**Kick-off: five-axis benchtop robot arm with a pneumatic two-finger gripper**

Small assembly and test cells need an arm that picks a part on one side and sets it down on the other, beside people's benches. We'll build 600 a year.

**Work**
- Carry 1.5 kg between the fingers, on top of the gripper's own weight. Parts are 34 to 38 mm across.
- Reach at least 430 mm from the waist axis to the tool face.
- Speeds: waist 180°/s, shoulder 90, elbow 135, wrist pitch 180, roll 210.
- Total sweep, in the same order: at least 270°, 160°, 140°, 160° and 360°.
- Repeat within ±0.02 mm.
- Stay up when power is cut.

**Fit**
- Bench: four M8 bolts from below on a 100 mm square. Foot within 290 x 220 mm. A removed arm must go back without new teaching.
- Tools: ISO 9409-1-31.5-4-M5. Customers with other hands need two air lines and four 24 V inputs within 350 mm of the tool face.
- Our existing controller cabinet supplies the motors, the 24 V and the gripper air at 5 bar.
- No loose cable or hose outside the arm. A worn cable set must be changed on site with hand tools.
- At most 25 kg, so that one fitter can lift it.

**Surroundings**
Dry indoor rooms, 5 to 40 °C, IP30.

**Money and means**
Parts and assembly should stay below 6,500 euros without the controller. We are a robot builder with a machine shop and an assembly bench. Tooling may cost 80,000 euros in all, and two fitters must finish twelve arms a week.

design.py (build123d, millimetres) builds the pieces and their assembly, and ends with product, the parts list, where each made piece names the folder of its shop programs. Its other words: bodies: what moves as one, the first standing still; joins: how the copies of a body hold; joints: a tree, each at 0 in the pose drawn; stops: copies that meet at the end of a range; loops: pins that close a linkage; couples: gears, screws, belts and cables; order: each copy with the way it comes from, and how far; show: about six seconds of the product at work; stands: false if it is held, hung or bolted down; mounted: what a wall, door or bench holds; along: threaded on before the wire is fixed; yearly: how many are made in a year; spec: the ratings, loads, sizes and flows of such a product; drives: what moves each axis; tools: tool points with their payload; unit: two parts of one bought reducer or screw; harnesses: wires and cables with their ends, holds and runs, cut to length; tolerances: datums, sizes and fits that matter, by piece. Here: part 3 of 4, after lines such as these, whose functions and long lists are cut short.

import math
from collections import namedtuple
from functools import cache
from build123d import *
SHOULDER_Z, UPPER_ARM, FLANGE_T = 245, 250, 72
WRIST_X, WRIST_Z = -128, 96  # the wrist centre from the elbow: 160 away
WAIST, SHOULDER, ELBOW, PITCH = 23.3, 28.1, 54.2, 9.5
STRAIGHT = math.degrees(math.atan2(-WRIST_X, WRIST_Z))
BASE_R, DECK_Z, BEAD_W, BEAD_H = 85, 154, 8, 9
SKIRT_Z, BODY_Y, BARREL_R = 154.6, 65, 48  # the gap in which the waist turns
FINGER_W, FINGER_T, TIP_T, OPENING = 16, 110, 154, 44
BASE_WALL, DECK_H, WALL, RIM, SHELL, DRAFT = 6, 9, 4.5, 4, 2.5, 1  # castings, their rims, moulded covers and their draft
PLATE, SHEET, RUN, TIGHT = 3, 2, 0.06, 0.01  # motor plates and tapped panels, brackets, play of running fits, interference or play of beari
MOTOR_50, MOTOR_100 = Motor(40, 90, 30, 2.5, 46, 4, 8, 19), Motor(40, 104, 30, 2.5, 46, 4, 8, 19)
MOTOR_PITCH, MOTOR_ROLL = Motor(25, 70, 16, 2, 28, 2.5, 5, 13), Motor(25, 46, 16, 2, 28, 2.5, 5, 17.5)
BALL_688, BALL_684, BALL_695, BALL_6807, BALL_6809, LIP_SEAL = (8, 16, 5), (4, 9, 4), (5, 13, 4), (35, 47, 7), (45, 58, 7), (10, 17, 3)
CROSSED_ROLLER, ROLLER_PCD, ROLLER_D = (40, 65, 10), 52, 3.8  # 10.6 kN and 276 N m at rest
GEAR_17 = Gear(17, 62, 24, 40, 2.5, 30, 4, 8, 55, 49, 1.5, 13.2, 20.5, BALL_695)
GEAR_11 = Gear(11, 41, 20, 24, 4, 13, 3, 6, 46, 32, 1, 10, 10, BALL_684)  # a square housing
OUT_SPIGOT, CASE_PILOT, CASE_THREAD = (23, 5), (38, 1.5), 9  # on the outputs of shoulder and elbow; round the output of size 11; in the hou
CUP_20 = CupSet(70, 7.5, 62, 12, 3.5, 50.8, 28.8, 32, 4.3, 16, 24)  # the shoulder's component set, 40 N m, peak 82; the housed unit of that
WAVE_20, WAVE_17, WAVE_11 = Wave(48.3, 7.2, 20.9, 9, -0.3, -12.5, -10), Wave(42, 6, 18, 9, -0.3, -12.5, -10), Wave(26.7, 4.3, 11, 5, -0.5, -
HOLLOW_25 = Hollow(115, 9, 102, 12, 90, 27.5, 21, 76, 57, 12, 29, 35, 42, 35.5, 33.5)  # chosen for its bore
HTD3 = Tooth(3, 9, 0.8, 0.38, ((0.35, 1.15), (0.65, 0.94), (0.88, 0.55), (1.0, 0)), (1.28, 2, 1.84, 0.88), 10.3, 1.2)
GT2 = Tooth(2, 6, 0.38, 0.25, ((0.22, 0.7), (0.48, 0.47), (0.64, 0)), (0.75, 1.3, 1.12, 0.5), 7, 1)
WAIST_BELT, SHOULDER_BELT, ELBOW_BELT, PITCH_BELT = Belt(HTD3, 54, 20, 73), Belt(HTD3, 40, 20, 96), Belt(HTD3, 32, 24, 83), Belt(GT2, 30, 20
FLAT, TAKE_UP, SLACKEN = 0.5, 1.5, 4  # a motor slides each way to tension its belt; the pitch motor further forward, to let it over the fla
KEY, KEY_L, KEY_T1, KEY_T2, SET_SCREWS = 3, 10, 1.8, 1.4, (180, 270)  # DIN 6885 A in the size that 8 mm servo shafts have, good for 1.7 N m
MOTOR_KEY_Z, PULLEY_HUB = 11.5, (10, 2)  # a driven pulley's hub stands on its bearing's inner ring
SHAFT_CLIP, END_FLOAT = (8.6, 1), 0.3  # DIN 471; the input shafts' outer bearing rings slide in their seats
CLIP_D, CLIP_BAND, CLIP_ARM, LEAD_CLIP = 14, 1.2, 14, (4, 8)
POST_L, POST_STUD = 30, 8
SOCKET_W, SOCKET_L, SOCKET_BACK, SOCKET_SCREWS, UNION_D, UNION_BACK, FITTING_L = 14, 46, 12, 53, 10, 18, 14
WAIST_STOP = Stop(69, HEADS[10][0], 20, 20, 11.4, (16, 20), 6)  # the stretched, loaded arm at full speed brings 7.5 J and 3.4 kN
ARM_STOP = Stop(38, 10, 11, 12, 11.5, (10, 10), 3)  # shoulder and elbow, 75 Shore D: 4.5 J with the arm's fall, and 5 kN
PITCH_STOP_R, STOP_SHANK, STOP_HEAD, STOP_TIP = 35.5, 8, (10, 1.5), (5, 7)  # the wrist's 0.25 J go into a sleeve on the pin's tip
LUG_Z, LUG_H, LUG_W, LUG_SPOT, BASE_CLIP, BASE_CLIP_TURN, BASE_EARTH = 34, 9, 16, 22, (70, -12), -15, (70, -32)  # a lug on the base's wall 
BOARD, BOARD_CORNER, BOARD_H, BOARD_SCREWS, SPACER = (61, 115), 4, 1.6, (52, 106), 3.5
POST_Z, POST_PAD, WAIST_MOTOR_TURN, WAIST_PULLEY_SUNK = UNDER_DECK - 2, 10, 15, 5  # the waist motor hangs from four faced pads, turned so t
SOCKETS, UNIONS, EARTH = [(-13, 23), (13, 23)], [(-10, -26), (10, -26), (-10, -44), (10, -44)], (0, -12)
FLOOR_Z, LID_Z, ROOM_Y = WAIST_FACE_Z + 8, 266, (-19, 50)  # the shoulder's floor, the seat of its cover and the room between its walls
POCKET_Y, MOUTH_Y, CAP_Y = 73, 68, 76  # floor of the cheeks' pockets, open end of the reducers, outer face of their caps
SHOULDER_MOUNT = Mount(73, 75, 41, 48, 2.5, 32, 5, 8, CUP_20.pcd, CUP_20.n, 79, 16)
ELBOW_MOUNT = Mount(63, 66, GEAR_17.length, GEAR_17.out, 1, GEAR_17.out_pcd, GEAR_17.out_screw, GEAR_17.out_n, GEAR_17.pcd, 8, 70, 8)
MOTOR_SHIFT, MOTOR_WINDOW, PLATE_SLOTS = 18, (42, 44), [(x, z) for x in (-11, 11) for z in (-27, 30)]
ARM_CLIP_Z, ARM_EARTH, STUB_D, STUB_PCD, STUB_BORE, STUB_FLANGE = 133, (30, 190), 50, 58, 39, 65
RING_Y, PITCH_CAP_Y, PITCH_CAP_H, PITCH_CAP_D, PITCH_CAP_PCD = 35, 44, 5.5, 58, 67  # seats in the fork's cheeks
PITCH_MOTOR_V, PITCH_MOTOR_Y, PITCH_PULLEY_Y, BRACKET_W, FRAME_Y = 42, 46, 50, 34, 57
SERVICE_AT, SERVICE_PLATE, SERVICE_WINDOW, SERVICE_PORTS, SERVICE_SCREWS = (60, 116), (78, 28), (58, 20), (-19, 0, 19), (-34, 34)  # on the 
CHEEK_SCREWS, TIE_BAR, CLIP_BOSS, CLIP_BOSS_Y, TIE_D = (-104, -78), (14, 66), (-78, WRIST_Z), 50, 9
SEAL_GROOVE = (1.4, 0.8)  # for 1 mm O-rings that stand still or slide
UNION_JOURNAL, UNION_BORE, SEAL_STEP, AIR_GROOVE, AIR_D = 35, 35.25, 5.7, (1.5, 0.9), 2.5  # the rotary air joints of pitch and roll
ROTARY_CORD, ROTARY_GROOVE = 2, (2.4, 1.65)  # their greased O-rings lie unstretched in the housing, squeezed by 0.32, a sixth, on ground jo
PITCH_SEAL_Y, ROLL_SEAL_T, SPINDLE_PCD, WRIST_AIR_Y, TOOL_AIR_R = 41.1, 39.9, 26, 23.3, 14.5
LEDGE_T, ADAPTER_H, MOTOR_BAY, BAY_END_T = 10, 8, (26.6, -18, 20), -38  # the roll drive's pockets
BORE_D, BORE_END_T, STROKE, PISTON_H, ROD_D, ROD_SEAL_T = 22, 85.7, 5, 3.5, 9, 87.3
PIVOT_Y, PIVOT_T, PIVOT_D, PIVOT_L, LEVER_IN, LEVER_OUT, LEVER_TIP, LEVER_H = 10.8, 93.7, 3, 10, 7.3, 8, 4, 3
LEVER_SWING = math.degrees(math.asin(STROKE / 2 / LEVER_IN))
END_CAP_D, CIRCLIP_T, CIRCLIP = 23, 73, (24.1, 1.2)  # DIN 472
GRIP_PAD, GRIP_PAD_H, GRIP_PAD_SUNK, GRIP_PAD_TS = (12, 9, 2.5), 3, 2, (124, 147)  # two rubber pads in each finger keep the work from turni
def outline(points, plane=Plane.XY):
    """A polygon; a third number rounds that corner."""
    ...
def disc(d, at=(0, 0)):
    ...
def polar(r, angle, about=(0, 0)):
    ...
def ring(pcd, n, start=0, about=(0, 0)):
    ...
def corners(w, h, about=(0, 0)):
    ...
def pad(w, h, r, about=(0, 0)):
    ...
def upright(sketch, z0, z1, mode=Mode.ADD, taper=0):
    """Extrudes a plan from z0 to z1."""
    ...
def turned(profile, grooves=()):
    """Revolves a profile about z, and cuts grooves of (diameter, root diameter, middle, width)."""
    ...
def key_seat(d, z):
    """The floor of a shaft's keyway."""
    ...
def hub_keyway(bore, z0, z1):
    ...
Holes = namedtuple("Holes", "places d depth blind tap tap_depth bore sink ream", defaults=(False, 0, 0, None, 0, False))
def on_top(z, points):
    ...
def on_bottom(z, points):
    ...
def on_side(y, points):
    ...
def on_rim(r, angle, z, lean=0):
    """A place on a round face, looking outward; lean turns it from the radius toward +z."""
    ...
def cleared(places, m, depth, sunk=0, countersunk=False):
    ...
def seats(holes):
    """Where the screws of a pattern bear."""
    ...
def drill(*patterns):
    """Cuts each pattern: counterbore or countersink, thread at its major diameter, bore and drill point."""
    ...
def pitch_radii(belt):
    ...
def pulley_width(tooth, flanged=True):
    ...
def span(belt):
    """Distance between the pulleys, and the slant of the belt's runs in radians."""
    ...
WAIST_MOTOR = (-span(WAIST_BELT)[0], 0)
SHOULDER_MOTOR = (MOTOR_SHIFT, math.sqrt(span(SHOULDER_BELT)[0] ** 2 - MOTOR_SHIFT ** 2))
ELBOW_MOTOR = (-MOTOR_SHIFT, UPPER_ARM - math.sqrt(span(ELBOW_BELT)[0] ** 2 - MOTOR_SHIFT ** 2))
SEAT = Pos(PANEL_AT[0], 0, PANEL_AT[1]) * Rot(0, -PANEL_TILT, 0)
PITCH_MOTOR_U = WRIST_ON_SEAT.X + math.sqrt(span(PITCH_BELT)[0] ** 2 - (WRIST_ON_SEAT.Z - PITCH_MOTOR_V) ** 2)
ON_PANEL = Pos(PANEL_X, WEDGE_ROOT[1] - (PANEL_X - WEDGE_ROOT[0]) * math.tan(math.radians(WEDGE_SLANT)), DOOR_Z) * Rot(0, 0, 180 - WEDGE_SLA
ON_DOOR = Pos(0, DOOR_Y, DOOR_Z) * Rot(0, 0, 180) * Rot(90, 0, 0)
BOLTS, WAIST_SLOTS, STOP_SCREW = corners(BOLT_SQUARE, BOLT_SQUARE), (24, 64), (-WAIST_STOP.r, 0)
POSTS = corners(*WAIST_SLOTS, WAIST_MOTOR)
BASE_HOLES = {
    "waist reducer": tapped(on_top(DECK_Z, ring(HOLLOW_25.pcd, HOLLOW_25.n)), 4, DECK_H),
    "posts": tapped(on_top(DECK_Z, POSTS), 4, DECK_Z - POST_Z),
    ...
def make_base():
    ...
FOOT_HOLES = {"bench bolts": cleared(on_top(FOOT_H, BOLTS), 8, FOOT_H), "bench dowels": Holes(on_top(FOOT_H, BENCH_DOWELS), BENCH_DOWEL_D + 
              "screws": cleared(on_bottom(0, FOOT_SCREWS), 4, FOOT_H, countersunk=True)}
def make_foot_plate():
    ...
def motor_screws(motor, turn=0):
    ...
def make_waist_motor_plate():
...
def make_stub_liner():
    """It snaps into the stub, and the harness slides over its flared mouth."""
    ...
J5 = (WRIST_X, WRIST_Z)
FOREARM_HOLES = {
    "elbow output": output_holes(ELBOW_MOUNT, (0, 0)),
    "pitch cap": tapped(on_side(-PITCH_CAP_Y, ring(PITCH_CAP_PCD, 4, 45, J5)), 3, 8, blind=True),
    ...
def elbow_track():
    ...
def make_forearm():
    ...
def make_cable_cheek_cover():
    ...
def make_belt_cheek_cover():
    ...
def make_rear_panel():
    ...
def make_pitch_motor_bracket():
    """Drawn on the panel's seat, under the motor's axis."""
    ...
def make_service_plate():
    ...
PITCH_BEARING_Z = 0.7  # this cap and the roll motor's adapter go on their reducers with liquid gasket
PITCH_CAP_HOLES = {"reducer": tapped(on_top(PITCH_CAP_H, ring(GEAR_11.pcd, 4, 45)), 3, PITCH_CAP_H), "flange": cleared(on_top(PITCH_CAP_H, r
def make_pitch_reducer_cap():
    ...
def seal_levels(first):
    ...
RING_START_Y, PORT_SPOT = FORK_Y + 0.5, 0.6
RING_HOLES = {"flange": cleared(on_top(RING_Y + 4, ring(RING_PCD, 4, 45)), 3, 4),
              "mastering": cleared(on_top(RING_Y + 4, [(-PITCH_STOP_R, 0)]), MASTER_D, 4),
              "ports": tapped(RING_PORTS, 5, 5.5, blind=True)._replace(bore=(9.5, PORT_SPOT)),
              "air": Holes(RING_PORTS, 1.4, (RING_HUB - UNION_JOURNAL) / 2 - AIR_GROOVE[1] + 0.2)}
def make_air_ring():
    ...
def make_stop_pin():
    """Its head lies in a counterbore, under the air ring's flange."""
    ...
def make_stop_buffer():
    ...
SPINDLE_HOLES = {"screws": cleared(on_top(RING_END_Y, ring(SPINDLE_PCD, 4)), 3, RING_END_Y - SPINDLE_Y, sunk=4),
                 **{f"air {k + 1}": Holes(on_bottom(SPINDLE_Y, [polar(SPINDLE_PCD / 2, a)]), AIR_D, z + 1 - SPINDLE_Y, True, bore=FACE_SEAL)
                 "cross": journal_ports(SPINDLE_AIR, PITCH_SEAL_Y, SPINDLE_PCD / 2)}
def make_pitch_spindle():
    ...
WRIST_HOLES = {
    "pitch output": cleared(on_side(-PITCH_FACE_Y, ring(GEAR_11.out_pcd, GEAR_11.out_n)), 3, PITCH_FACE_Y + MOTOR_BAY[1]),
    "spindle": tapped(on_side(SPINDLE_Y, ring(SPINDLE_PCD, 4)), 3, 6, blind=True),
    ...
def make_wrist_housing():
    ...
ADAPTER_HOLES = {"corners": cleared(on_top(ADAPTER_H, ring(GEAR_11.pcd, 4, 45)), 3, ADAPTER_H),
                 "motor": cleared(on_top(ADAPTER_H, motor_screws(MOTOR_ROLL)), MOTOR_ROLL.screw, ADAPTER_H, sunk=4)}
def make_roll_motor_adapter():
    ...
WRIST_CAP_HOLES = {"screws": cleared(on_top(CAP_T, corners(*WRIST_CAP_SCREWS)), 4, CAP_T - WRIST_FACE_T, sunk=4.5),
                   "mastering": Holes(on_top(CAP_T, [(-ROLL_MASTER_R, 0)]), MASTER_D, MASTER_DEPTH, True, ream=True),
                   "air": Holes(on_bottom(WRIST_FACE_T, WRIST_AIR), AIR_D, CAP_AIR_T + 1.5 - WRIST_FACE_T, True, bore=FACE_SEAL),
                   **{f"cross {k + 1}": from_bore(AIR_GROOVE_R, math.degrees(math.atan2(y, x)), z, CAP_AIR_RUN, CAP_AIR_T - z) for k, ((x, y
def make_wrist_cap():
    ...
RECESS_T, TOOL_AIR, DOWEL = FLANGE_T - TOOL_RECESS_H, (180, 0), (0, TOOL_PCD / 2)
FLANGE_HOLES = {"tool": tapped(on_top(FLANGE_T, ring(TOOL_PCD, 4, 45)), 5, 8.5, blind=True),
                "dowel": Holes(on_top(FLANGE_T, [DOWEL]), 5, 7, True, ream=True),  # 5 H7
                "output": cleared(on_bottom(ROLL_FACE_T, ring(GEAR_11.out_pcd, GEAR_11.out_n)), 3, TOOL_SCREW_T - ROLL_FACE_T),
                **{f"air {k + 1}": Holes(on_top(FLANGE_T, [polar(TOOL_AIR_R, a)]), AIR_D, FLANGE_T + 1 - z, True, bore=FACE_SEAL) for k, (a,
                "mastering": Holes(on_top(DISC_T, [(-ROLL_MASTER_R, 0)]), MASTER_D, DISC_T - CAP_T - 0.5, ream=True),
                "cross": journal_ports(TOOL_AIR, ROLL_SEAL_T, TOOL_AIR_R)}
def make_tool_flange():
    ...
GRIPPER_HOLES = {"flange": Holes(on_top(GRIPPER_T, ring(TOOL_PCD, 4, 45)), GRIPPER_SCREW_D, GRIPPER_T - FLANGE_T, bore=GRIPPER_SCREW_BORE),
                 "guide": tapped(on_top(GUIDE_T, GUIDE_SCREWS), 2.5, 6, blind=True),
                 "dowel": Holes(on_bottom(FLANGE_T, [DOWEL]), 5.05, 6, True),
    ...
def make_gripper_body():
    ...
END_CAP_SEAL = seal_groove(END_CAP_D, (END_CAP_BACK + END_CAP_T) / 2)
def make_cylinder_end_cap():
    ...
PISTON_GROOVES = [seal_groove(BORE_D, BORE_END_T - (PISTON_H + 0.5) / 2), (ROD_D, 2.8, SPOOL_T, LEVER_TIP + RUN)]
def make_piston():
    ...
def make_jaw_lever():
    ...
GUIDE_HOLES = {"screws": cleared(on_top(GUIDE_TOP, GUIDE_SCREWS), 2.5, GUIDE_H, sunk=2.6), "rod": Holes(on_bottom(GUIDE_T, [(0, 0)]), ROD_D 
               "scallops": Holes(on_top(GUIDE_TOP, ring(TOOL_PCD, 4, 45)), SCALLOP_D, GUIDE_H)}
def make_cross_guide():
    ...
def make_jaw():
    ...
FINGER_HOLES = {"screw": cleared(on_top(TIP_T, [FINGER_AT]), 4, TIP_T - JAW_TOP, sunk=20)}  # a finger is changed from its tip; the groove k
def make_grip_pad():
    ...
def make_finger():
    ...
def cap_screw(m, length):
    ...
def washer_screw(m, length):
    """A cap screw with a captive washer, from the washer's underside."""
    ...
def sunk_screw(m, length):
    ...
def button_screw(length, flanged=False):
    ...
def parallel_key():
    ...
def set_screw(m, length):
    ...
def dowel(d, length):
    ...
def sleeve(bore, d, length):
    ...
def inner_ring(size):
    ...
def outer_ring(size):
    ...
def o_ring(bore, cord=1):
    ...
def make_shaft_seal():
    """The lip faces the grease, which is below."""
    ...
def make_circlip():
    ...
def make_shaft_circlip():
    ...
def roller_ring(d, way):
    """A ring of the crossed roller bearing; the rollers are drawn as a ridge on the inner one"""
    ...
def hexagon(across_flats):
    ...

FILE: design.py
@cache
def post(length):
    with BuildPart() as part:
        upright(hexagon(7), 0, length)
        upright(disc(4), -POST_STUD, 0)
        upright(disc(4), length - POST_STUD - 2, length, Mode.SUBTRACT)
    return part.part


def cable_clip(d=CLIP_D, arm=CLIP_ARM):
    r = d / 2 + CLIP_BAND
    with BuildPart() as clip:
        with BuildSketch(Plane.XZ):
            Rectangle(arm + 5, 2 * CLIP_BAND, align=Align.MIN)
            with Locations((0, r)):
                Circle(r)
                Circle(d / 2, mode=Mode.SUBTRACT)
        extrude(amount=5, both=True)
        drill(Holes([Pos(arm, 0, 2 * CLIP_BAND)], 4.4, 2 * CLIP_BAND))
    return clip.part


ENCODER_L, STEP_W = 20, 11


def motor_sockets(motor):
    """Where power and encoder are connected, on the step beside the encoder."""
    return [(way * motor.side / 4.4, (motor.side - STEP_W) / 2 - 0.5, ENCODER_L - motor.length) for way in (-1, 1)]


@cache
def motor_case(motor):
    rotor = motor.side / 2
    with BuildPart() as case:
        with BuildSketch():
            Rectangle(motor.side, motor.side)
            chamfer(vertices(), motor.side / 12)
        extrude(amount=-motor.length)
        upright(disc(motor.pilot - 0.02), 0, motor.pilot_h)
        if motor != MOTOR_ROLL:
            upright(pad(motor.side, STEP_W, 0, (0, (motor.side - STEP_W) / 2)), -motor.length, ENCODER_L - motor.length, Mode.SUBTRACT)
        upright(disc(rotor + 0.8), -5.8, -6.2 - 1.5 * rotor, Mode.SUBTRACT)
        upright(disc(motor.shaft + 0.1), -6, motor.pilot_h, Mode.SUBTRACT)
        drill(Holes(on_top(0, motor_screws(motor)), motor.screw, 2.2 * motor.screw))
    return case.part


@cache
def motor_rotor(motor):
    rotor = motor.side / 2
    profile = [(0, -6 - 1.5 * rotor), (rotor, -6 - 1.5 * rotor), (rotor, -6), (motor.shaft, -6), (motor.shaft, motor.shaft_l, 0.3), (0, motor.shaft_l)]
    if motor in (MOTOR_50, MOTOR_100):
        return keyed_shaft(profile, [(motor.shaft, MOTOR_KEY_Z)])
    return flatted_shaft(profile, [(motor.shaft, motor.pilot_h + 0.5, motor.shaft_l)])


SQUARE_HOLES = cleared(on_bottom(GEAR_11.proud - GEAR_11.length, ring(GEAR_11.pcd, 4, 45)), 3, GEAR_11.length - GEAR_11.proud, sunk=4.5)


@cache
def gear_housing(gear):
    """Circular spline and the outer ring of the output bearing. The open end lies at z = 0, the output below."""
    low = gear.proud - gear.length
    with BuildPart() as housing:
        upright(pad(gear.od - 0.04, gear.od - 0.04, 5) if gear == GEAR_11 else disc(gear.od), low, 0)
        upright(disc(gear.spigot - 0.02), 0, gear.spigot_h)
        if gear == GEAR_11:
            upright(disc(CASE_PILOT[0] - 0.02), low, low - CASE_PILOT[1])
        upright(disc(2.54 * gear.size + 0.2), -gear.floor - 2.1, gear.spigot_h, Mode.SUBTRACT)
        upright(disc(gear.out + 0.1), -gear.length, 0, Mode.SUBTRACT)
        drill(SQUARE_HOLES if gear == GEAR_11 else Holes(on_top(0, ring(gear.pcd, ELBOW_MOUNT.n)), 3, CASE_THREAD))
    return housing.part


def output_thread(gear):
    return {3: 5, 4: 8.5}[gear.out_screw]


@cache
def gear_output(gear):
    """Flexspline and output flange; the fine teeth are left smooth"""
    teeth, seat, low = 2.54 * gear.size, gear.bearing[1] + TIGHT, -gear.seat - gear.bearing[2] - END_FLOAT
    with BuildPart() as cup:
        turned([(0, -gear.length), (gear.out - 0.02, -gear.length, 0.3), (gear.out - 0.02, -gear.floor - 2), (teeth, -gear.floor - 2), (teeth, 0), (teeth - 1, 0), (teeth - 1, -gear.floor), (0, -gear.floor)])
        if gear == GEAR_17:
            turned([(0, -gear.length), (OUT_SPIGOT[0] - 0.02, -gear.length), (OUT_SPIGOT[0] - 0.02, -gear.length - OUT_SPIGOT[1], 0.5), (0, -gear.length - OUT_SPIGOT[1])])
            upright(disc(WAVE_17.hub), -gear.seat, 0, Mode.SUBTRACT)
        upright(disc(seat), low, 0, Mode.SUBTRACT)
        upright(disc(seat - 2), low - 0.5, 0, Mode.SUBTRACT)
        drill(Holes(on_bottom(-gear.length, ring(gear.out_pcd, gear.out_n)), gear.out_screw, output_thread(gear)))
    return cup.part

def make_circular_spline():
    g = CUP_20
    with BuildPart() as spline:
        turned([(g.teeth + 0.1, -g.width), (g.od - 0.02, -g.width, 0.7), (g.od - 0.02, 0, 0.7), (g.teeth + 0.1, 0)])
        drill(Holes(on_top(0, ring(g.pcd, g.n)), g.hole, g.width))
    return spline.part


def make_flexspline_cup():
    g = CUP_20
    rim, wall, inside, low = g.teeth - 0.4, g.teeth - 1, g.teeth - 2.2, -g.depth
    with BuildPart() as cup:
        turned([(g.bore, low), (g.boss, low), (g.boss, low + 0.3), (wall, low + 0.3, 2.1), (wall, -g.width - 0.6), (rim, -g.width), (rim, 0),
                (inside, 0), (inside, low + 0.9, 1.8), (g.boss, low + 0.9), (g.boss, BOSS_TOP), (g.bore, BOSS_TOP)])
        drill(cleared(on_top(BOSS_TOP, BOSS_SCREWS), 5, g.boss_h))
    return cup.part


def hub_screws(r, z, keyed):
    """A keyed hub has two set screws; the wrist's small hubs have one, on a flat."""
    return [on_rim(r, angle, z) for angle in (SET_SCREWS if keyed else [0])]


@cache
def wave_generator(wave):
    """The oval cam and its thin bearing are drawn round"""
    cam, top, low, keyed = wave.cam, wave.top, wave.top - wave.width, wave != WAVE_11
    with BuildPart() as plug:
        turned([(wave.bore, wave.low), (wave.hub, wave.low), (wave.hub, low), (cam, low), (cam, top), (0.93 * cam, top), (0.93 * cam, top - 0.7), (0.78 * cam, top - 0.7), (0.78 * cam, top), (wave.bore, top)])
        drill(Holes(hub_screws(wave.hub / 2, wave.screw, keyed), 3, wave.hub / 2))
        if keyed:
            hub_keyway(wave.bore, wave.low, top)
    return plug.part


def make_waist_reducer_housing():
    g = HOLLOW_25
    with BuildPart() as housing:
        turned([(g.shaft + 0.2, -g.depth), (g.body - 0.02, -g.depth, 0.8), (g.body - 0.02, 0), (g.od, 0), (g.od, g.flange), (g.body, g.flange), (g.body, g.height - 3, 0.8), (g.out + 0.2, g.height - 3), (g.out + 0.2, 2), (g.shaft + 0.2, 2)])
        drill(cleared(on_top(g.flange, ring(g.pcd, g.n)), 4, g.flange))
    return housing.part


def make_waist_reducer_output():
    g = HOLLOW_25
    with BuildPart() as output:
        turned([(g.shaft + 0.9, 2.1), (g.out - 0.02, 2.1), (g.out - 0.02, g.height, 0.5), (g.shaft + 0.9, g.height)])
        drill(Holes(on_top(g.height, ring(g.out_pcd, g.out_n)), 4, 8))
    return output.part


def make_waist_reducer_input():
    g = HOLLOW_25
    with BuildPart() as shaft:
        turned([(g.bore, -g.hub_end), (g.hub, -g.hub_end), (g.hub, -g.depth - 0.4), (g.shaft, -g.depth - 0.4), (g.shaft, g.height + 1, 0.5), (g.bore, g.height + 1, 0.5)])
        drill(Holes(on_bottom(-g.hub_end, ring(g.hub_pcd, 6)), 3, 5))
    return shaft.part


def toothed_rim(tooth, n, flanged=True):
    r = n * tooth.pitch / (2 * math.pi) - tooth.land
    depth, mouth, root, corner = tooth.groove
    with BuildSketch() as teeth:
        Circle(r)
        with PolarLocations(r, n):
            add(outline([(0.3, mouth / 2), (-depth, root / 2, corner), (-depth, -root / 2, corner), (0.3, -mouth / 2)]), mode=Mode.SUBTRACT)
    upright(teeth.sketch, 0, pulley_width(tooth, flanged))
    for level in (0, tooth.flange + tooth.face) * flanged:
        upright(disc(round(2 * r + 4)), level, level + tooth.flange)
    return r


def pulley_screws(tooth, r, flanged=True):
    return hub_screws(r, pulley_width(tooth, flanged) / 2, tooth == HTD3)


@cache
def pulley(tooth, n, bore, flanged=True, hub=False):
    with BuildPart() as part:
        r = toothed_rim(tooth, n, flanged)
        if hub:
            upright(disc(PULLEY_HUB[0]), 0, -PULLEY_HUB[1])
        upright(disc(bore), -PULLEY_HUB[1], pulley_width(tooth), Mode.SUBTRACT)
        if tooth == HTD3:
            hub_keyway(bore, -PULLEY_HUB[1], pulley_width(tooth))
        drill(Holes(pulley_screws(tooth, r, flanged), 3, r))
    return part.part


def make_waist_pulley():
    width = pulley_width(HTD3)
    with BuildPart() as part:
        toothed_rim(HTD3, WAIST_BELT.driven)
        drill(Holes([Pos(0, 0, width)], HOLLOW_25.bore + 1, width, bore=(HOLLOW_25.hub + 0.02, WAIST_PULLEY_SUNK)), cleared(on_bottom(0, ring(HOLLOW_25.hub_pcd, 6)), 3, width))
    return part.part


def along_belt(belt, s, h):
    """The point s along the pitch line, from the top of the driven pulley, and h outside it."""
    (r1, r2), (centres, a) = pitch_radii(belt), span(belt)
    run, wrap = centres * math.cos(a), r2 * (math.pi - 2 * a)
    if s < run:
        return (r1 + h) * math.sin(a) + s * math.cos(a), (r1 + h) * math.cos(a) - s * math.sin(a)
    if s < run + wrap:
        return polar(r2 + h, math.degrees(math.pi / 2 - a - (s - run) / r2), (centres, 0))
    s -= run + wrap
    if s < run:
        return centres + (r2 + h) * math.sin(a) - s * math.cos(a), -(r2 + h) * math.cos(a) - s * math.sin(a)
    return polar(r1 + h, math.degrees(a - math.pi / 2 - (s - run) / r1))


def timing_belt(belt):
    tooth, (centres, a) = belt.tooth, span(belt)
    r1, r2 = (r + tooth.back for r in pitch_radii(belt))
    flank = [(-u, depth) for u, depth in tooth.form[::-1]] + list(tooth.form)
    lean = 90 - math.degrees(a)
    with BuildPart() as loop:
        with BuildSketch():
            with BuildLine():
                for way in (-1, 1):
                    Line(polar(r1, way * lean), polar(r2, way * lean, (centres, 0)))
                ThreePointArc(polar(r1, lean), (-r1, 0), polar(r1, -lean))
                ThreePointArc(polar(r2, lean, (centres, 0)), (centres + r2, 0), polar(r2, -lean, (centres, 0)))
            make_face()
            add(Face(Wire.make_polygon([along_belt(belt, (k + 0.5) * tooth.pitch + u, -tooth.land - depth) for k in range(belt.teeth) for u, depth in flank][::-1])), mode=Mode.SUBTRACT)
        extrude(amount=tooth.width)
    return loop.part


def make_panel_socket():
    with BuildPart() as socket:
        upright(pad(SOCKET_W, SOCKET_L, 1), -SOCKET_BACK, 12)
        upright(pad(SOCKET_W + 6, SOCKET_SCREWS + 7, 3), 0, 3)
        upright(pad(SOCKET_W - 2.4, SOCKET_L - 2.4, 0.5), 4, 12, Mode.SUBTRACT)
        drill(cleared(on_top(3, [(0, way * SOCKET_SCREWS / 2) for way in (-1, 1)]), 3, 3))
    return socket.part


def bulkhead(back, bore):
    with BuildPart() as body:
        upright(disc(UNION_D), -back, 11)
        upright(hexagon(12), 0, 3)
        upright(disc(bore), 11, 3, Mode.SUBTRACT)
    return body.part


def make_bulkhead_union():
    with BuildPart() as union:
        add(bulkhead(UNION_BACK, 4))
        Hole(1.5)
    return union.part


def make_hand_socket():
    return bulkhead(SOCKET_BACK, 7)


@cache
def nut(m, across_flats, height):
    with BuildPart() as part:
        upright(hexagon(across_flats), 0, height)
        Hole(m / 2)
    return part.part


def make_air_fitting():
    with BuildPart() as fitting:
        turned([(0, -3.5), (5, -3.5), (5, 0), (7.6, 0), (7.6, FITTING_L - 2), (6, FITTING_L - 2), (6, FITTING_L), (0, FITTING_L)])
        upright(hexagon(8), 0, 3)
        drill(Holes([Pos(0, 0, FITTING_L)], AIR_D, FITTING_L + 3.5, bore=(4, 10)))
    return fitting.part


# ================================================================ Where everything stands
BASE = Location()
TURRET = Rot(0, 0, WAIST)
ARM = TURRET * Pos(0, 0, SHOULDER_Z) * Rot(0, -SHOULDER, 0)
FOREARM = ARM * Pos(0, 0, UPPER_ARM) * Rot(0, STRAIGHT - ELBOW, 0)
WRIST = FOREARM * Pos(WRIST_X, 0, WRIST_Z) * Rot(0, -90 - PITCH, 0)
TAIL_SEAT, HALF_TURN, FLIP = FOREARM * SEAT, Rot(0, 0, 180), Rot(180, 0, 0)
HANDS = [WRIST, WRIST * HALF_TURN]


def facing(frame, y, spot=(0, 0)):
    """On a link's side, with z outward."""
    return frame * on_side(y, [spot])[0]


def up(z):
    return Pos(0, 0, z)


def point(frame, *xyz):
    return [round(v, 3) for v in (frame * Pos(*xyz or (0, 0, 0))).position]


def toward(frame, *xyz):
    return [round(v, 6) for v in (frame * Pos(*xyz or (0, 0, 1))).position - frame.position]


Stage = namedtuple("Stage", "reducer motor belt input rotor")


def stage(belt, reducer, motor):
    """A belt stage, with both shafts turned so that their pulleys' grooves take the belt's teeth."""
    (centres, slant), other = span(belt), (reducer.inverse() * motor).position
    line = reducer * Rot(0, 0, math.degrees(math.atan2(other.Y, other.X)))
    first = 90 - math.degrees(slant)
    run = centres * math.cos(slant) / belt.tooth.pitch - 0.5
    return Stage(reducer, motor, line, line * Rot(0, 0, first + 180 / belt.driven), line * Pos(centres, 0, other.Z) * Rot(0, 0, first + run % 1 * 360 / belt.driver))


def belt_level(tooth):
    return (pulley_width(tooth) - tooth.width) / 2


WAIST_PLATE = Pos(*WAIST_MOTOR, POST_Z - POST_L - PLATE)
WAIST_DRIVE = stage(WAIST_BELT, up(DECK_Z), WAIST_PLATE * Rot(0, 0, WAIST_MOTOR_TURN))
SHOULDER_DRIVE = stage(SHOULDER_BELT, facing(ARM, -MOUTH_Y), facing(ARM, -POCKET_Y, SHOULDER_MOTOR))
ELBOW_DRIVE = stage(ELBOW_BELT, facing(ARM, -MOUTH_Y, J3), facing(ARM, -POCKET_Y, ELBOW_MOTOR))
PITCH_DRIVE = stage(PITCH_BELT, facing(FOREARM, -PITCH_CAP_Y, J5), facing(TAIL_SEAT, -PITCH_MOTOR_Y, (PITCH_MOTOR_U, PITCH_MOTOR_V)))
ROLL_MOTOR, ROLL_REDUCER = WRIST * up(LEDGE_T), WRIST * up(LEDGE_T + ADAPTER_H) * FLIP
SHOULDER_OUTPUT, ELBOW_OUTPUT, PITCH_OUTPUT = facing(TURRET, -MOUTH_Y, J2), facing(FOREARM, -MOUTH_Y), facing(WRIST, -PITCH_CAP_Y)
SHOULDER_STUB, ELBOW_STUB = facing(ARM, POCKET_Y), facing(ARM, POCKET_Y, J3)
AIR_JOINT, SPINDLE_AT = facing(FOREARM, 0, J5), facing(WRIST, 0)
WAIST_PULLEY_Z = WAIST_PULLEY_SUNK - HOLLOW_25.hub_end - pulley_width(HTD3)
MOTOR_PULLEY, INPUT_PULLEY = up(MOTOR_50.shaft_l - pulley_width(HTD3)), up(PULLEY_Z)  # a motor's pulley is set flush with its shaft's end, 2.5 under the cover
ARM_BELT = up(POCKET_Y - MOUTH_Y + belt_level(HTD3)) * MOTOR_PULLEY
WAIST_MOTOR_PULLEY = WAIST_DRIVE.rotor * up(DECK_Z + WAIST_PULLEY_Z - WAIST_PLATE.position.Z + (pulley_width(HTD3) - pulley_width(HTD3, flanged=False)) / 2)
KEYS = [drive.rotor * key_seat(MOTOR_50.shaft, MOTOR_KEY_Z) for drive in (WAIST_DRIVE, SHOULDER_DRIVE, ELBOW_DRIVE)] + [drive.input * key_seat(*key) for drive in (SHOULDER_DRIVE, ELBOW_DRIVE) for key in INPUT_KEYS]
PITCH_PULLEYS = [PITCH_DRIVE.input * up(PITCH_PULLEY_Y - PITCH_CAP_Y), PITCH_DRIVE.rotor * up(PITCH_PULLEY_Y - PITCH_MOTOR_Y)]
CAP_BEARINGS = [drive.reducer * up(CAP_BEARING_Z) for drive in (SHOULDER_DRIVE, ELBOW_DRIVE)]
SMALL_BEARINGS = [SHOULDER_DRIVE.reducer * up(INNER_BEARING_Z), ELBOW_DRIVE.reducer * up(INNER_BEARING_Z), PITCH_DRIVE.reducer * up(PITCH_BEARING_Z)]
STUB_BEARINGS = [facing(ARM, BODY_Y - BALL_6809[2], axis) for axis in ((0, 0), J3)]
PITCH_STOP = facing(FOREARM, RING_START_Y, polar(PITCH_STOP_R, 0, J5)) * FLIP
DOGS = [facing(ARM, POCKET_Y, ARM_STOP_SPOTS[0]) * HALF_TURN, facing(ARM, POCKET_Y, ARM_STOP_SPOTS[1])]
WAIST_BLOCKS = [TURRET * Rot(0, 0, angle) * Pos(WAIST_STOP.r, 0, SKIRT_Z + WAIST_STOP.depth) * FLIP for angle in waist_track().blocks]
ARM_BLOCKS = [facing(link, TRACK_Y, axis) * Rot(0, 0, -angle) * Pos(ARM_STOP.r, 0) for link, axis, track in ((TURRET, J2, shoulder_track()), (FOREARM, (0, 0), elbow_track())) for angle in track.blocks]
CLIPS = [Pos(*BASE_CLIP, LUG_Z) * Rot(0, 0, BASE_CLIP_TURN) * FLIP * Pos(-CLIP_ARM, 0), facing(ARM, POCKET_Y, (0, ARM_CLIP_Z))]
ON_SERVICE = facing(FOREARM, BODY_Y, SERVICE_AT)
ON_BOSS = facing(FOREARM, CLIP_BOSS_Y, CLIP_BOSS) * Rot(0, 0, 90) * Pos(-LEAD_CLIP[1], 0, 0)
ON_BOARD = ON_DOOR * up(-SPACER) * Rot(0, 180, 0)
PANEL_SOCKETS = [ON_PANEL * p for p in on_top(PLATE, SOCKETS)]
BULKHEADS = [ON_PANEL * p for p in on_top(PLATE, UNIONS)] + [ON_SERVICE * Pos(x, 0, SHEET) for x in SERVICE_PORTS]
FITTINGS = [AIR_JOINT * p for p in seats(RING_HOLES["ports"])]
FACE_SEALS = [frame * p * up(-SEAL_GROOVE[1] / 2) for frame, holes in ((SPINDLE_AT, SPINDLE_HOLES), (WRIST, WRIST_CAP_HOLES), (WRIST, FLANGE_HOLES)) for name in holes if "air" in name for p in holes[name].places]
PIVOT = Location(Plane((0, PIVOT_Y, PIVOT_T), (0, 1, 0), (1, 0, 0)))
LEVER = PIVOT * Rot(0, 0, -LEVER_SWING)


def far_side(holes):
    """Where the screws of a pattern bear, if they go in from the other end."""
    return [place * up(-holes.depth) * FLIP for place in holes.places]


def over(holes, grip):
    return [place * up(grip) for place in holes.places]


def wave_screws(wave):
    keyed = wave != WAVE_11
    return hub_screws(wave.bore / 2 - FLAT * (not keyed) + 3, wave.screw, keyed)


def arm_joint_screws(name, mount, wave, drive, stub, dog, spline, output, link, frame, holes):
    return {
        f"{name} output": (output, link, frame, far_side(holes)),
        f"{name} stop": ("Countersunk screw M4x10", "upper arm", dog, seats(DOG_HOLES["screws"])),
        f"{name} reducer": (spline, "upper arm", drive.reducer, seats(cap_holes(mount)["reducer"])),
        f"{name} cap": ("Washer screw M3x10", "upper arm", drive.reducer, seats(cap_holes(mount)["flange"])),
        f"{name} grease": ("Grease plug", "upper arm", drive.reducer, seats(cap_holes(mount)["grease"])),
        f"{name} stub": ("Screw M3x10", "upper arm", stub, seats(STUB_HOLES["flange"])),
        f"{name} plate": ("Flange screw", "upper arm", drive.motor, on_top(PLATE, PLATE_SLOTS)),
        f"{name} motor": ("Flange screw", "upper arm", drive.motor, on_top(PLATE, motor_screws(MOTOR_50))),
        f"{name} motor pulley": ("Set screw", f"{name} rotor", drive.rotor * MOTOR_PULLEY, pulley_screws(HTD3, MOTOR_50.shaft / 2 + 3)),
        f"{name} pulley": ("Long set screw", f"{name} input", drive.input * INPUT_PULLEY, pulley_screws(HTD3, BALL_688[0] / 2 + 6, flanged=False)),
        f"{name} wave generator": ("Set screw", f"{name} input", drive.input, wave_screws(wave)),
    }


# Each set of screws: which screw, the body that carries it, a frame, and the places in that frame.
SCREWS = {
    "foot plate": ("Countersunk screw M4x12", "base", BASE, seats(FOOT_HOLES["screws"])),
    "waist reducer": ("Screw M4x16", "base", BASE, over(BASE_HOLES["waist reducer"], HOLLOW_25.flange)),
    "waist stop": ("Screw M10x16", "base", BASE, seats(BASE_HOLES["stop screw"])),
    "waist pulley": ("Screw M3x12", "waist input", WAIST_DRIVE.input, on_bottom(WAIST_PULLEY_Z, ring(HOLLOW_25.hub_pcd, 6))),
    "waist plate": ("Washer screw M4x10", "base", WAIST_PLATE, on_bottom(0, corners(*WAIST_SLOTS))),
    "waist motor": ("Screw M4x10", "base", WAIST_DRIVE.motor, on_top(PLATE, motor_screws(MOTOR_50))),
    "waist motor pulley": ("Set screw", "waist rotor", WAIST_MOTOR_PULLEY, pulley_screws(HTD3, MOTOR_100.shaft / 2 + 3, flanged=False)),
    "connector panel": ("Screw M3x8", "base", BASE, over(BASE_HOLES["panel"], PLATE)),
    "sockets": ("Screw M3x8", "base", ON_PANEL, over(PLUG_PANEL_HOLES["sockets"], 3)),
    "earth": ("Screw M4x10", "base", ON_PANEL, far_side(PLUG_PANEL_HOLES["earth"])),
    "door": ("Screw M3x8", "base", BASE, over(BASE_HOLES["door"], PLATE)),
    "board": ("Screw M3x8", "base", ON_BOARD, on_top(BOARD_H, corners(*BOARD_SCREWS))),
    **{f"{link} clip": ("Washer screw M4x10", link, clip, [Pos(CLIP_ARM, 0, 2 * CLIP_BAND)]) for link, clip in zip(("base", "upper arm"), CLIPS)},
    "lead clip": ("Washer screw M4x10", "forearm", FOREARM, over(FOREARM_HOLES["lead clip"], 2 * CLIP_BAND)),
    "waist output": ("Screw M4x14", "shoulder", TURRET, far_side(SHOULDER_HOLES["waist output"])),
    "guide tube": ("Screw M3x8", "shoulder", TURRET * up(FLOOR_Z), seats(TUBE_HOLES["screws"])),
    "base earth": ("Earth screw", "base", BASE, seats(BASE_HOLES["clip and earth"])[1:]),
    "shoulder earth": ("Earth screw", "shoulder", TURRET, far_side(SHOULDER_HOLES["earth"])),
    "upper arm earth": ("Earth screw", "upper arm", ARM, seats(ARM_HOLES["clip and earth"])[1:]),
    "forearm earth": ("Earth screw", "forearm", FOREARM, seats(FOREARM_HOLES["earth"])),
    "shoulder cover": ("Screw M3x10", "shoulder", TURRET, over(SHOULDER_HOLES["cover"], SHELL)),
    "flexspline": ("Screw M5x16", "shoulder", SHOULDER_OUTPUT * up(BOSS_TOP), far_side(CLAMP_RING_HOLES["screws"])),
    **arm_joint_screws("shoulder", SHOULDER_MOUNT, WAVE_20, SHOULDER_DRIVE, SHOULDER_STUB, DOGS[0], "Washer screw M3x25", "Washer screw M5x14", "shoulder", TURRET, SHOULDER_HOLES["shoulder output"]),
    **arm_joint_screws("elbow", ELBOW_MOUNT, WAVE_17, ELBOW_DRIVE, ELBOW_STUB, DOGS[1], "Washer screw M3x16", "Washer screw M4x14", "forearm", FOREARM, FOREARM_HOLES["elbow output"]),
    "arm covers, front": ("Countersunk screw M3x8", "upper arm", ARM, over(ARM_HOLES["covers"], SHELL)[:4]),
    "arm covers, back": ("Countersunk screw M3x8", "upper arm", ARM, over(ARM_HOLES["covers"], SHELL)[4:]),
    "cheek covers": ("Countersunk screw M3x8", "forearm", FOREARM, over(FOREARM_HOLES["cheek covers"], SHELL)),
    "rear panel": ("Screw M3x10", "forearm", FOREARM, over(FOREARM_HOLES["hatch"], SHELL)[:4]),
    "pitch plate": ("Washer screw M3x8", "forearm", FOREARM, over(FOREARM_HOLES["hatch"], SHEET)[4:]),
    "service plate": ("Screw M3x8", "forearm", FOREARM, over(FOREARM_HOLES["service plate"], SHEET)),
    "pitch motor": ("Screw M2.5x6", "forearm", PITCH_DRIVE.motor, on_top(SHEET, motor_screws(MOTOR_PITCH))),
    "pitch motor pulley": ("Set screw", "pitch rotor", PITCH_PULLEYS[1], pulley_screws(GT2, MOTOR_PITCH.shaft / 2 - FLAT + 3)),
    "pitch pulley": ("Set screw", "pitch input", PITCH_PULLEYS[0], pulley_screws(GT2, BALL_695[0] / 2 - FLAT + 3)),
    "pitch wave generator": ("Set screw", "pitch input", PITCH_DRIVE.input, wave_screws(WAVE_11)),
    "pitch reducer": ("Screw M3x16", "forearm", PITCH_DRIVE.reducer, seats(SQUARE_HOLES)),
    "pitch cap": ("Screw M3x12", "forearm", PITCH_DRIVE.reducer, seats(PITCH_CAP_HOLES["flange"])),
    "air ring": ("Screw M3x10", "forearm", AIR_JOINT, seats(RING_HOLES["flange"])),
    "pitch output": ("Screw M3x10", "wrist", WRIST, far_side(WRIST_HOLES["pitch output"])),
    "spindle": ("Screw M3x30", "wrist", SPINDLE_AT, seats(SPINDLE_HOLES["screws"])),
    "roll motor": ("Screw M2.5x8", "wrist", ROLL_MOTOR, seats(ADAPTER_HOLES["motor"])),
    "roll wave generator": ("Set screw", "roll rotor", ROLL_REDUCER, wave_screws(WAVE_11)),
    "roll reducer": ("Screw M3x25", "wrist", ROLL_REDUCER, seats(SQUARE_HOLES)),
    "wrist cap": ("Screw M4x16", "wrist", WRIST, seats(WRIST_CAP_HOLES["screws"])),
    "tool flange": ("Screw M3x25", "hand", WRIST, far_side(FLANGE_HOLES["output"])),
    "gripper": ("Screw M5x25", "hand", WRIST, seats(GRIPPER_HOLES["flange"])),
    "cross guide": ("Screw M2.5x12", "hand", WRIST, seats(GUIDE_HOLES["screws"])),
    **{f"finger {k}": ("Screw M4x30", f"jaw {k}", hand, seats(FINGER_HOLES["screw"])) for k, hand in enumerate(HANDS, 1)},
}


def places(screw):
    return [frame * spot for name, _, frame, spots in SCREWS.values() if name == screw for spot in spots]


def screws(job):
    """The names of the copies in one set."""
    screw = SCREWS[job][0]
    jobs = [key for key, (name, _, _, spots) in SCREWS.items() if name == screw for _ in spots]
    return [f"{screw}-{k}" for k, key in enumerate(jobs, 1) if key == job]


if __name__ == "__main__":
    assembly = Compound(children=[
        BASE * make_base(),  # Base-1
        BASE * make_foot_plate(),  # Foot plate-1
        ON_PANEL * make_connector_panel(),  # Connector panel-1
        ON_DOOR * make_battery_door(),  # Battery door-1
        ON_BOARD * make_battery_board(),  # Battery board-1
        WAIST_PLATE * make_waist_motor_plate(),  # Waist motor plate-1
        TURRET * make_shoulder(),  # Shoulder-1
        TURRET * make_shoulder_cover(),  # Shoulder cover-1
        TURRET * up(FLOOR_Z) * make_guide_tube(),  # Guide tube-1
        ARM * make_upper_arm(),  # Upper arm-1
        *[place * make_arm_cover() for place in (ARM, ARM * HALF_TURN)],  # Arm cover
        *[drive.motor * make_arm_motor_plate() for drive in (SHOULDER_DRIVE, ELBOW_DRIVE)],  # Arm motor plate
        *[drive.input * make_input_shaft() for drive in (SHOULDER_DRIVE, ELBOW_DRIVE)],  # Input shaft
        SHOULDER_DRIVE.reducer * make_shoulder_reducer_cap(),  # Shoulder reducer cap-1
        SHOULDER_DRIVE.reducer * make_reducer_housing(),  # Reducer housing-1
        SHOULDER_DRIVE.reducer * make_bearing_cup(),  # Bearing cup-1
        SHOULDER_OUTPUT * make_output_hub(),  # Output hub-1
        SHOULDER_OUTPUT * up(BOSS_TOP) * make_clamp_ring(),  # Clamp ring-1
        ELBOW_DRIVE.reducer * make_elbow_reducer_cap(),  # Elbow reducer cap-1
        *[place * make_hollow_stub() for place in (SHOULDER_STUB, ELBOW_STUB)],  # Hollow stub
        *[place * make_stub_liner() for place in (SHOULDER_STUB, ELBOW_STUB)],  # Stub liner
        PITCH_STOP * make_stop_pin(),  # Stop pin-1
        PITCH_STOP * make_stop_buffer(),  # Stop buffer-1
        *[place * make_waist_stop_buffer() for place in WAIST_BLOCKS],  # Waist stop buffer
        *[place * make_arm_stop_pin() for place in DOGS],  # Arm stop pin
        *[place * make_arm_stop_buffer() for place in ARM_BLOCKS],  # Arm stop buffer
        FOREARM * make_forearm(),  # Forearm-1
        FOREARM * make_cable_cheek_cover(),  # Cable cheek cover-1
        FOREARM * make_belt_cheek_cover(),  # Belt cheek cover-1
        TAIL_SEAT * make_rear_panel(),  # Rear panel-1
        ON_SERVICE * make_service_plate(),  # Service plate-1
        TAIL_SEAT * Pos(PITCH_MOTOR_U, 0, 0) * make_pitch_motor_bracket(),  # Pitch motor bracket-1
        PITCH_DRIVE.reducer * make_pitch_reducer_cap(),  # Pitch reducer cap-1
        PITCH_DRIVE.input * make_pitch_input_shaft(),  # Pitch input shaft-1
        AIR_JOINT * make_air_ring(),  # Air ring-1
        SPINDLE_AT * make_pitch_spindle(),  # Pitch spindle-1

        WRIST * make_wrist_housing(),  # Wrist housing-1
        ROLL_MOTOR * make_roll_motor_adapter(),  # Roll motor adapter-1
        WRIST * make_wrist_cap(),  # Wrist cap-1
        WRIST * make_tool_flange(),  # Tool flange-1
        WRIST * make_gripper_body(),  # Gripper body-1
        WRIST * make_cylinder_end_cap(),  # Cylinder end cap-1
        WRIST * make_piston(),  # Piston-1
        WRIST * make_cross_guide(),  # Cross guide-1
        *[hand * LEVER * up(-LEVER_H / 2) * make_jaw_lever() for hand in HANDS],  # Jaw lever
        *[hand * make_jaw() for hand in HANDS],  # Jaw
        *[hand * make_finger() for hand in HANDS],  # Finger
        *[facing(hand, OPENING / 2 + GRIP_PAD_SUNK, (0, t)) * FLIP * make_grip_pad() for hand in HANDS for t in GRIP_PAD_TS],  # Grip pad

        WAIST_DRIVE.motor * motor_case(MOTOR_100),  # Waist motor-1
        WAIST_DRIVE.rotor * motor_rotor(MOTOR_100),  # Waist rotor-1
        ELBOW_DRIVE.motor * motor_case(MOTOR_50),  # Arm motor-1
        ELBOW_DRIVE.rotor * motor_rotor(MOTOR_50),  # Arm rotor-1
        SHOULDER_DRIVE.motor * motor_case(MOTOR_100),  # Shoulder motor-1
        SHOULDER_DRIVE.rotor * motor_rotor(MOTOR_100),  # Shoulder rotor-1
        PITCH_DRIVE.motor * motor_case(MOTOR_PITCH),  # Pitch motor-1
        PITCH_DRIVE.rotor * motor_rotor(MOTOR_PITCH),  # Pitch rotor-1
        ROLL_MOTOR * motor_case(MOTOR_ROLL),  # Roll motor-1
        ROLL_MOTOR * motor_rotor(MOTOR_ROLL),  # Roll rotor-1
        WAIST_DRIVE.reducer * make_waist_reducer_housing(),  # Waist reducer-1
        TURRET * up(DECK_Z) * make_waist_reducer_output(),  # Waist flexspline-1
        WAIST_DRIVE.input * make_waist_reducer_input(),  # Waist wave generator-1
        SHOULDER_DRIVE.reducer * make_circular_spline(),  # Shoulder reducer-1
        SHOULDER_OUTPUT * make_flexspline_cup(),  # Shoulder flexspline-1
        SHOULDER_DRIVE.input * wave_generator(WAVE_20),  # Shoulder wave generator-1
        ELBOW_DRIVE.reducer * gear_housing(GEAR_17),  # Elbow reducer-1
        ELBOW_OUTPUT * gear_output(GEAR_17),  # Elbow flexspline-1
        ELBOW_DRIVE.input * wave_generator(WAVE_17),  # Elbow wave generator-1
        *[place * gear_housing(GEAR_11) for place in (PITCH_DRIVE.reducer, ROLL_REDUCER)],  # Wrist reducer
        *[place * gear_output(GEAR_11) for place in (PITCH_OUTPUT, ROLL_REDUCER)],  # Wrist flexspline
        *[place * wave_generator(WAVE_11) for place in (PITCH_DRIVE.input, ROLL_REDUCER)],  # Wrist wave generator
        WAIST_DRIVE.input * up(WAIST_PULLEY_Z) * make_waist_pulley(),  # Waist pulley-1
        SHOULDER_DRIVE.input * INPUT_PULLEY * pulley(HTD3, SHOULDER_BELT.driven, BALL_688[0], flanged=False, hub=True),  # Input pulley-1
        ELBOW_DRIVE.input * INPUT_PULLEY * pulley(HTD3, ELBOW_BELT.driven, BALL_688[0], flanged=False, hub=True),  # Elbow pulley-1
        WAIST_MOTOR_PULLEY * pulley(HTD3, WAIST_BELT.driver, MOTOR_100.shaft, flanged=False),  # Waist motor pulley-1
        SHOULDER_DRIVE.rotor * MOTOR_PULLEY * pulley(HTD3, SHOULDER_BELT.driver, MOTOR_100.shaft),  # Motor pulley-1
        ELBOW_DRIVE.rotor * MOTOR_PULLEY * pulley(HTD3, ELBOW_BELT.driver, MOTOR_50.shaft),  # Elbow motor pulley-1
        PITCH_PULLEYS[0] * pulley(GT2, PITCH_BELT.driven, BALL_695[0]),  # Pitch pulley-1
        PITCH_PULLEYS[1] * pulley(GT2, PITCH_BELT.driver, MOTOR_PITCH.shaft),  # Pitch motor pulley-1
        WAIST_DRIVE.belt * up(WAIST_PULLEY_Z + belt_level(HTD3)) * timing_belt(WAIST_BELT),  # Waist belt-1
        SHOULDER_DRIVE.belt * ARM_BELT * timing_belt(SHOULDER_BELT),  # Shoulder belt-1
        ELBOW_DRIVE.belt * ARM_BELT * timing_belt(ELBOW_BELT),  # Elbow belt-1
        PITCH_DRIVE.belt * up(PITCH_PULLEY_Y - PITCH_CAP_Y + belt_level(GT2)) * timing_belt(PITCH_BELT),  # Pitch belt-1

        *[place * inner_ring(BALL_688) for place in CAP_BEARINGS],  # Bearing 688 inner
        *[place * outer_ring(BALL_688) for place in CAP_BEARINGS],  # Bearing 688 outer
        *[place * inner_ring(BALL_6809) for place in STUB_BEARINGS],  # Bearing 6809 inner
        *[place * outer_ring(BALL_6809) for place in STUB_BEARINGS],  # Bearing 6809 outer
        SHOULDER_OUTPUT * up(OUTPUT_Z) * roller_ring(CROSSED_ROLLER[0], -1),  # Output bearing inner-1
        SHOULDER_OUTPUT * up(OUTPUT_Z) * roller_ring(CROSSED_ROLLER[1] - TIGHT, 1),  # Output bearing outer-1
        *[place * inner_ring(BALL_695) for place in SMALL_BEARINGS],  # Bearing 695 inner
        *[place * outer_ring(BALL_695) for place in SMALL_BEARINGS],  # Bearing 695 outer
        PITCH_OUTPUT * up(-GEAR_11.seat - BALL_684[2]) * inner_ring(BALL_684),  # Bearing 684 inner-1
        PITCH_OUTPUT * up(-GEAR_11.seat - BALL_684[2]) * outer_ring(BALL_684),  # Bearing 684 outer-1
        AIR_JOINT * up(RING_START_Y) * inner_ring(BALL_6807),  # Bearing 6807 inner-1
        AIR_JOINT * up(RING_START_Y) * outer_ring(BALL_6807),  # Bearing 6807 outer-1
        *[frame * up(z) * o_ring(UNION_JOURNAL, ROTARY_CORD) for frame, first in ((AIR_JOINT, PITCH_SEAL_Y), (WRIST, ROLL_SEAL_T)) for z in seal_levels(first)],  # Rotary seal
        *[SHOULDER_DRIVE.reducer * up(z) * o_ring(SPLINE_SEAL - 2) for z in (SEAL_GROOVE[1] / 2, -CUP_20.width - SEAL_GROOVE[1] / 2)],  # Shoulder cap seal
        ELBOW_DRIVE.reducer * up(CAP_ROOM - SEAL_GROOVE[1] / 2) * o_ring(GEAR_17.spigot - 2),  # Elbow cap seal-1
        *[place * o_ring(3) for place in FACE_SEALS],  # Port seal
        *[drive.reducer * up(CAP_ROOM) * make_shaft_seal() for drive in (SHOULDER_DRIVE, ELBOW_DRIVE)],  # Shaft seal
        WRIST * up(PISTON_GROOVES[0][2]) * o_ring(BORE_D - 2),  # Bore seal-1
        WRIST * up(END_CAP_SEAL[2]) * o_ring(END_CAP_D - 2),  # End cap seal-1
        WRIST * up(CIRCLIP_T) * make_circlip(),  # Circlip-1
        WRIST * up(ROD_SEAL_T) * o_ring(ROD_D),  # Rod seal-1

        PANEL_SOCKETS[0] * make_panel_socket(),  # Power socket-1
        PANEL_SOCKETS[1] * make_panel_socket(),  # Signal socket-1
        *[place * make_bulkhead_union() for place in BULKHEADS[:-1]],  # Air union
        BULKHEADS[-1] * make_hand_socket(),  # Hand socket-1
        *[place * up(-PLATE if k < len(UNIONS) else -SHEET) * FLIP * nut(UNION_D, 12, 3) for k, place in enumerate(BULKHEADS)],  # Bulkhead nut
        *[place * make_air_fitting() for place in FITTINGS],  # Air fitting
        *[place * cable_clip() for place in CLIPS],  # Cable clip
        ON_BOSS * cable_clip(*LEAD_CLIP),  # Lead clip-1
        *[place * post(POST_L) for place in on_bottom(POST_Z, POSTS)],  # Motor post
        *[ON_BOARD * place * sleeve(3.2, 6, SPACER) for place in on_top(-SPACER, corners(*BOARD_SCREWS))],  # Board spacer
        ON_PANEL * Pos(*EARTH, PLATE) * nut(4, 7, 3.2),  # Earth nut-1
        WRIST * Pos(*DOWEL, FLANGE_T - FLANGE_HOLES["dowel"].depth) * dowel(5, 12),  # Tool dowel-1
        *[hand * PIVOT * up(-PIVOT_L / 2) * dowel(PIVOT_D, PIVOT_L) for hand in HANDS],  # Lever pin
        *[place * parallel_key() for place in KEYS],  # Key
        *[drive.input * up(WAVE_20.low - SHAFT_CLIP[1]) * make_shaft_circlip() for drive in (SHOULDER_DRIVE, ELBOW_DRIVE)],  # Shaft circlip

        *[place * cap_screw(2.5, 6) for place in places("Screw M2.5x6")],  # Screw M2.5x6
        *[place * cap_screw(2.5, 8) for place in places("Screw M2.5x8")],  # Screw M2.5x8
        *[place * cap_screw(2.5, 12) for place in places("Screw M2.5x12")],  # Screw M2.5x12
        *[place * cap_screw(3, 8) for place in places("Screw M3x8")],  # Screw M3x8
        *[place * cap_screw(3, 10) for place in places("Screw M3x10")],  # Screw M3x10
        *[place * cap_screw(3, 12) for place in places("Screw M3x12")],  # Screw M3x12
        *[place * cap_screw(3, 16) for place in places("Screw M3x16")],  # Screw M3x16
        *[place * cap_screw(3, 25) for place in places("Screw M3x25")],  # Screw M3x25
        *[place * cap_screw(3, 30) for place in places("Screw M3x30")],  # Screw M3x30
        *[place * cap_screw(4, 10) for place in places("Screw M4x10")],  # Screw M4x10
        *[place * cap_screw(4, 14) for place in places("Screw M4x14")],  # Screw M4x14
        *[place * cap_screw(4, 16) for place in places("Screw M4x16")],  # Screw M4x16
        *[place * cap_screw(4, 30) for place in places("Screw M4x30")],  # Screw M4x30
        *[place * cap_screw(5, 16) for place in places("Screw M5x16")],  # Screw M5x16
        *[place * cap_screw(5, 25) for place in places("Screw M5x25")],  # Screw M5x25
        *[place * cap_screw(10, 16) for place in places("Screw M10x16")],  # Screw M10x16
        *[place * washer_screw(3, 8) for place in places("Washer screw M3x8")],  # Washer screw M3x8
        *[place * washer_screw(3, 10) for place in places("Washer screw M3x10")],  # Washer screw M3x10
        *[place * washer_screw(3, 16) for place in places("Washer screw M3x16")],  # Washer screw M3x16
        *[place * washer_screw(3, 25) for place in places("Washer screw M3x25")],  # Washer screw M3x25
        *[place * washer_screw(4, 10) for place in places("Washer screw M4x10")],  # Washer screw M4x10
        *[place * washer_screw(4, 14) for place in places("Washer screw M4x14")],  # Washer screw M4x14
        *[place * washer_screw(5, 14) for place in places("Washer screw M5x14")],  # Washer screw M5x14
        *[place * button_screw(10, flanged=True) for place in places("Flange screw")],  # Flange screw
        *[place * washer_screw(4, 6) for place in places("Earth screw")],  # Earth screw
        *[place * sunk_screw(3, 8) for place in places("Countersunk screw M3x8")],  # Countersunk screw M3x8
        *[place * sunk_screw(4, 10) for place in places("Countersunk screw M4x10")],  # Countersunk screw M4x10
        *[place * sunk_screw(4, 12) for place in places("Countersunk screw M4x12")],  # Countersunk screw M4x12
        *[place * set_screw(3, 3) for place in places("Set screw")],  # Set screw
        *[place * set_screw(3, 6) for place in places("Long set screw")],  # Long set screw
        *[place * button_screw(5) for place in places("Grease plug")],  # Grease plug
    ])


# ================================================================ Order of assembly
def each(piece, *numbers):
    return [f"{piece}-{k}" for k in numbers]


def bearing(size, k=1):
    return [f"Bearing {size} inner-{k}", f"Bearing {size} outer-{k}"]


def put(copies, frame=None, *moves):
    """A step; the moves lead from the place outward, in the frame given. A bare number is a move along its z."""
    path = [toward(frame, *(move if isinstance(move, tuple) else (0, 0, move))) for move in moves]
    return {"put": [copies] if isinstance(copies, str) else copies, **({"path": path} if path else {})}


def fasten(job, travel=40):
    _, _, frame, spots = SCREWS[job]
    return {"put": screws(job), "from": toward(frame * spots[0]), "travel": travel}


def lock(job, travel=40):
    """The set screws of a hub, each from its own side."""
    _, _, frame, spots = SCREWS[job]
    return [{"put": [screw], "from": toward(frame * spot), "travel": travel} for screw, spot in zip(screws(job), spots)]


def aside(name, steps, frame, *moves):
    """A group is built on the bench, and then fitted."""
    return [{"group": name, "steps": steps}, put("@" + name, frame, *moves)]


def key(k):
    return put(f"Key-{k}", KEYS[k - 1], 50)


def motor_unit(name, drive, motor, plate, wheel, *moves, keys=()):
    """The belt hangs on the flanged pulley as the motor goes in; with the motor slid forward, it is then laid on the other."""
    steps = [put(motor), *map(key, keys), put(plate, drive.motor, 40), fasten(f"{name} motor"), put(wheel, drive.motor, 40), *lock(f"{name} motor pulley")]
    return [*aside(f"{name} motor", steps, drive.motor, *moves), {"put": [f"{name.capitalize()} belt-1"], "in_place": "threaded"}]


def arm_joint(name, k, drive, stub, gearing, wheel):
    """The reducer goes in through one cheek as a cartridge; its output screws, the stub and the stop's peg go through the other.

    Each bearing of the input shaft is pressed on by its inner ring: the cap's stands on a tube that passes the cap's opening. Their outer rings slide home.
    """
    unit, at = name.capitalize(), drive.reducer
    shaft = [put(f"Input shaft-{k}"), key(2 * k + 2), put(f"{unit} wave generator-1", at, -30), put(f"Shaft circlip-{k}", at, -15), *lock(f"{name} wave generator"), put(bearing(695, k), at, -10)]
    cap = [put(f"{unit} reducer cap-1"), put(bearing(688, k), at, -20), put(f"Shaft seal-{k}", at, -15), put(f"{unit} cap seal-1", at, -10), *aside(f"{name} shaft", shaft, at, -40)]
    cartridge = [*gearing, *aside(f"{name} cap", cap, at, 40), fasten(f"{name} reducer"), fasten(f"{name} grease"), key(2 * k + 3), put(wheel, at, 30), *lock(f"{name} pulley", 50)]
    return [*aside(f"{name} cartridge", cartridge, at, 80), fasten(f"{name} cap"), fasten(f"{name} output", 150), put(f"Hollow stub-{k}", stub, 40), fasten(f"{name} stub"),
            put(f"Stub liner-{k}", stub, 40), put(f"Arm stop pin-{k}", stub, 40), fasten(f"{name} stop")]


SHOULDER_GEARING = [
    put("Output hub-1"), put(["Output bearing inner-1", "Output bearing outer-1"], SHOULDER_OUTPUT, -25), put("Shoulder flexspline-1", SHOULDER_OUTPUT, 20), put("Clamp ring-1", SHOULDER_OUTPUT, 35), fasten("flexspline"),
    put("Reducer housing-1", SHOULDER_OUTPUT, 40), put("Bearing cup-1", SHOULDER_OUTPUT, -30), put("Shoulder cap seal-2", SHOULDER_OUTPUT, 20), put("Shoulder reducer-1", SHOULDER_OUTPUT, 20),
]


def finger(k):
    steps = [put(f"Finger-{k}"), put(each("Grip pad", 2 * k - 1, 2 * k), HANDS[k - 1], (0, -20, 0))]
    return [*aside(f"finger {k}", steps, WRIST, 20), fasten(f"finger {k}", 60)]


GRIPPER_ORDER = [  # it is built and tried on the bench, and goes on whole
    put("Gripper body-1"), put("Rod seal-1", WRIST, -40),
    *aside("piston", [put("Piston-1"), put("Bore seal-1", WRIST, -10)], WRIST, -50),
    *[put(f"Jaw lever-{k}", hand, (0, 3.2, 0), 20) for k, hand in enumerate(HANDS, 1)], put(each("Lever pin", 1, 2), WRIST, (-35, 0, 0)),
    *aside("end cap", [put("Cylinder end cap-1"), put("End cap seal-1", WRIST, 10)], WRIST, -25), put("Circlip-1", WRIST, -20),
    *aside("cross guide", [put("Cross guide-1"), *[put(f"Jaw-{k}", hand, (0, 40, 0)) for k, hand in enumerate(HANDS, 1)]], WRIST, 20), fasten("cross guide"), *finger(1), *finger(2),
]

ORDER = [
    put("Base-1"), fasten("waist stop"),
    put(["Waist reducer-1", "Waist flexspline-1", "Waist wave generator-1"], BASE, 50), fasten("waist reducer"),
    put("Waist pulley-1", BASE, -140), fasten("waist pulley", 140),
    put([*each("Motor post", 1, 2, 3, 4)], BASE, -60, (40, 0, 0), -110),
    *motor_unit("waist", WAIST_DRIVE, ["Waist motor-1", "Waist rotor-1"], "Waist motor plate-1", "Waist motor pulley-1", -30, (*polar(45, -WAIST_MOTOR_TURN), 0), -110, keys=[1]), fasten("waist plate"),

    *aside("shoulder", [put("Shoulder-1"), put(bearing(6809, 1), SHOULDER_STUB, 40), put(each("Arm stop buffer", 1, 2), SHOULDER_STUB, 40), put(each("Waist stop buffer", 1, 2), BASE, -20)], BASE, 40),
    fasten("waist output", 140), put("Guide tube-1", BASE, 200), fasten("guide tube", 130),
    put("Upper arm-1", ARM, 130), *arm_joint("shoulder", 1, SHOULDER_DRIVE, SHOULDER_STUB, SHOULDER_GEARING, "Input pulley-1"),
    *aside("forearm", [put("Forearm-1"), put(bearing(6809, 2), ELBOW_STUB, 20), put(each("Arm stop buffer", 3, 4), ELBOW_STUB, 20)], ARM, 130),
    *arm_joint("elbow", 2, ELBOW_DRIVE, ELBOW_STUB, [put(["Elbow reducer-1", "Elbow flexspline-1"])], "Elbow pulley-1"),
    *motor_unit("shoulder", SHOULDER_DRIVE, ["Shoulder motor-1", "Shoulder rotor-1"], "Arm motor plate-1", "Motor pulley-1", 130, keys=[2]), fasten("shoulder plate"),
    *motor_unit("elbow", ELBOW_DRIVE, ["Arm motor-1", "Arm rotor-1"], "Arm motor plate-2", "Elbow motor pulley-1", 130, keys=[3]), fasten("elbow plate"),

    put("Wrist housing-1", FOREARM, (-110, 0, 0)),
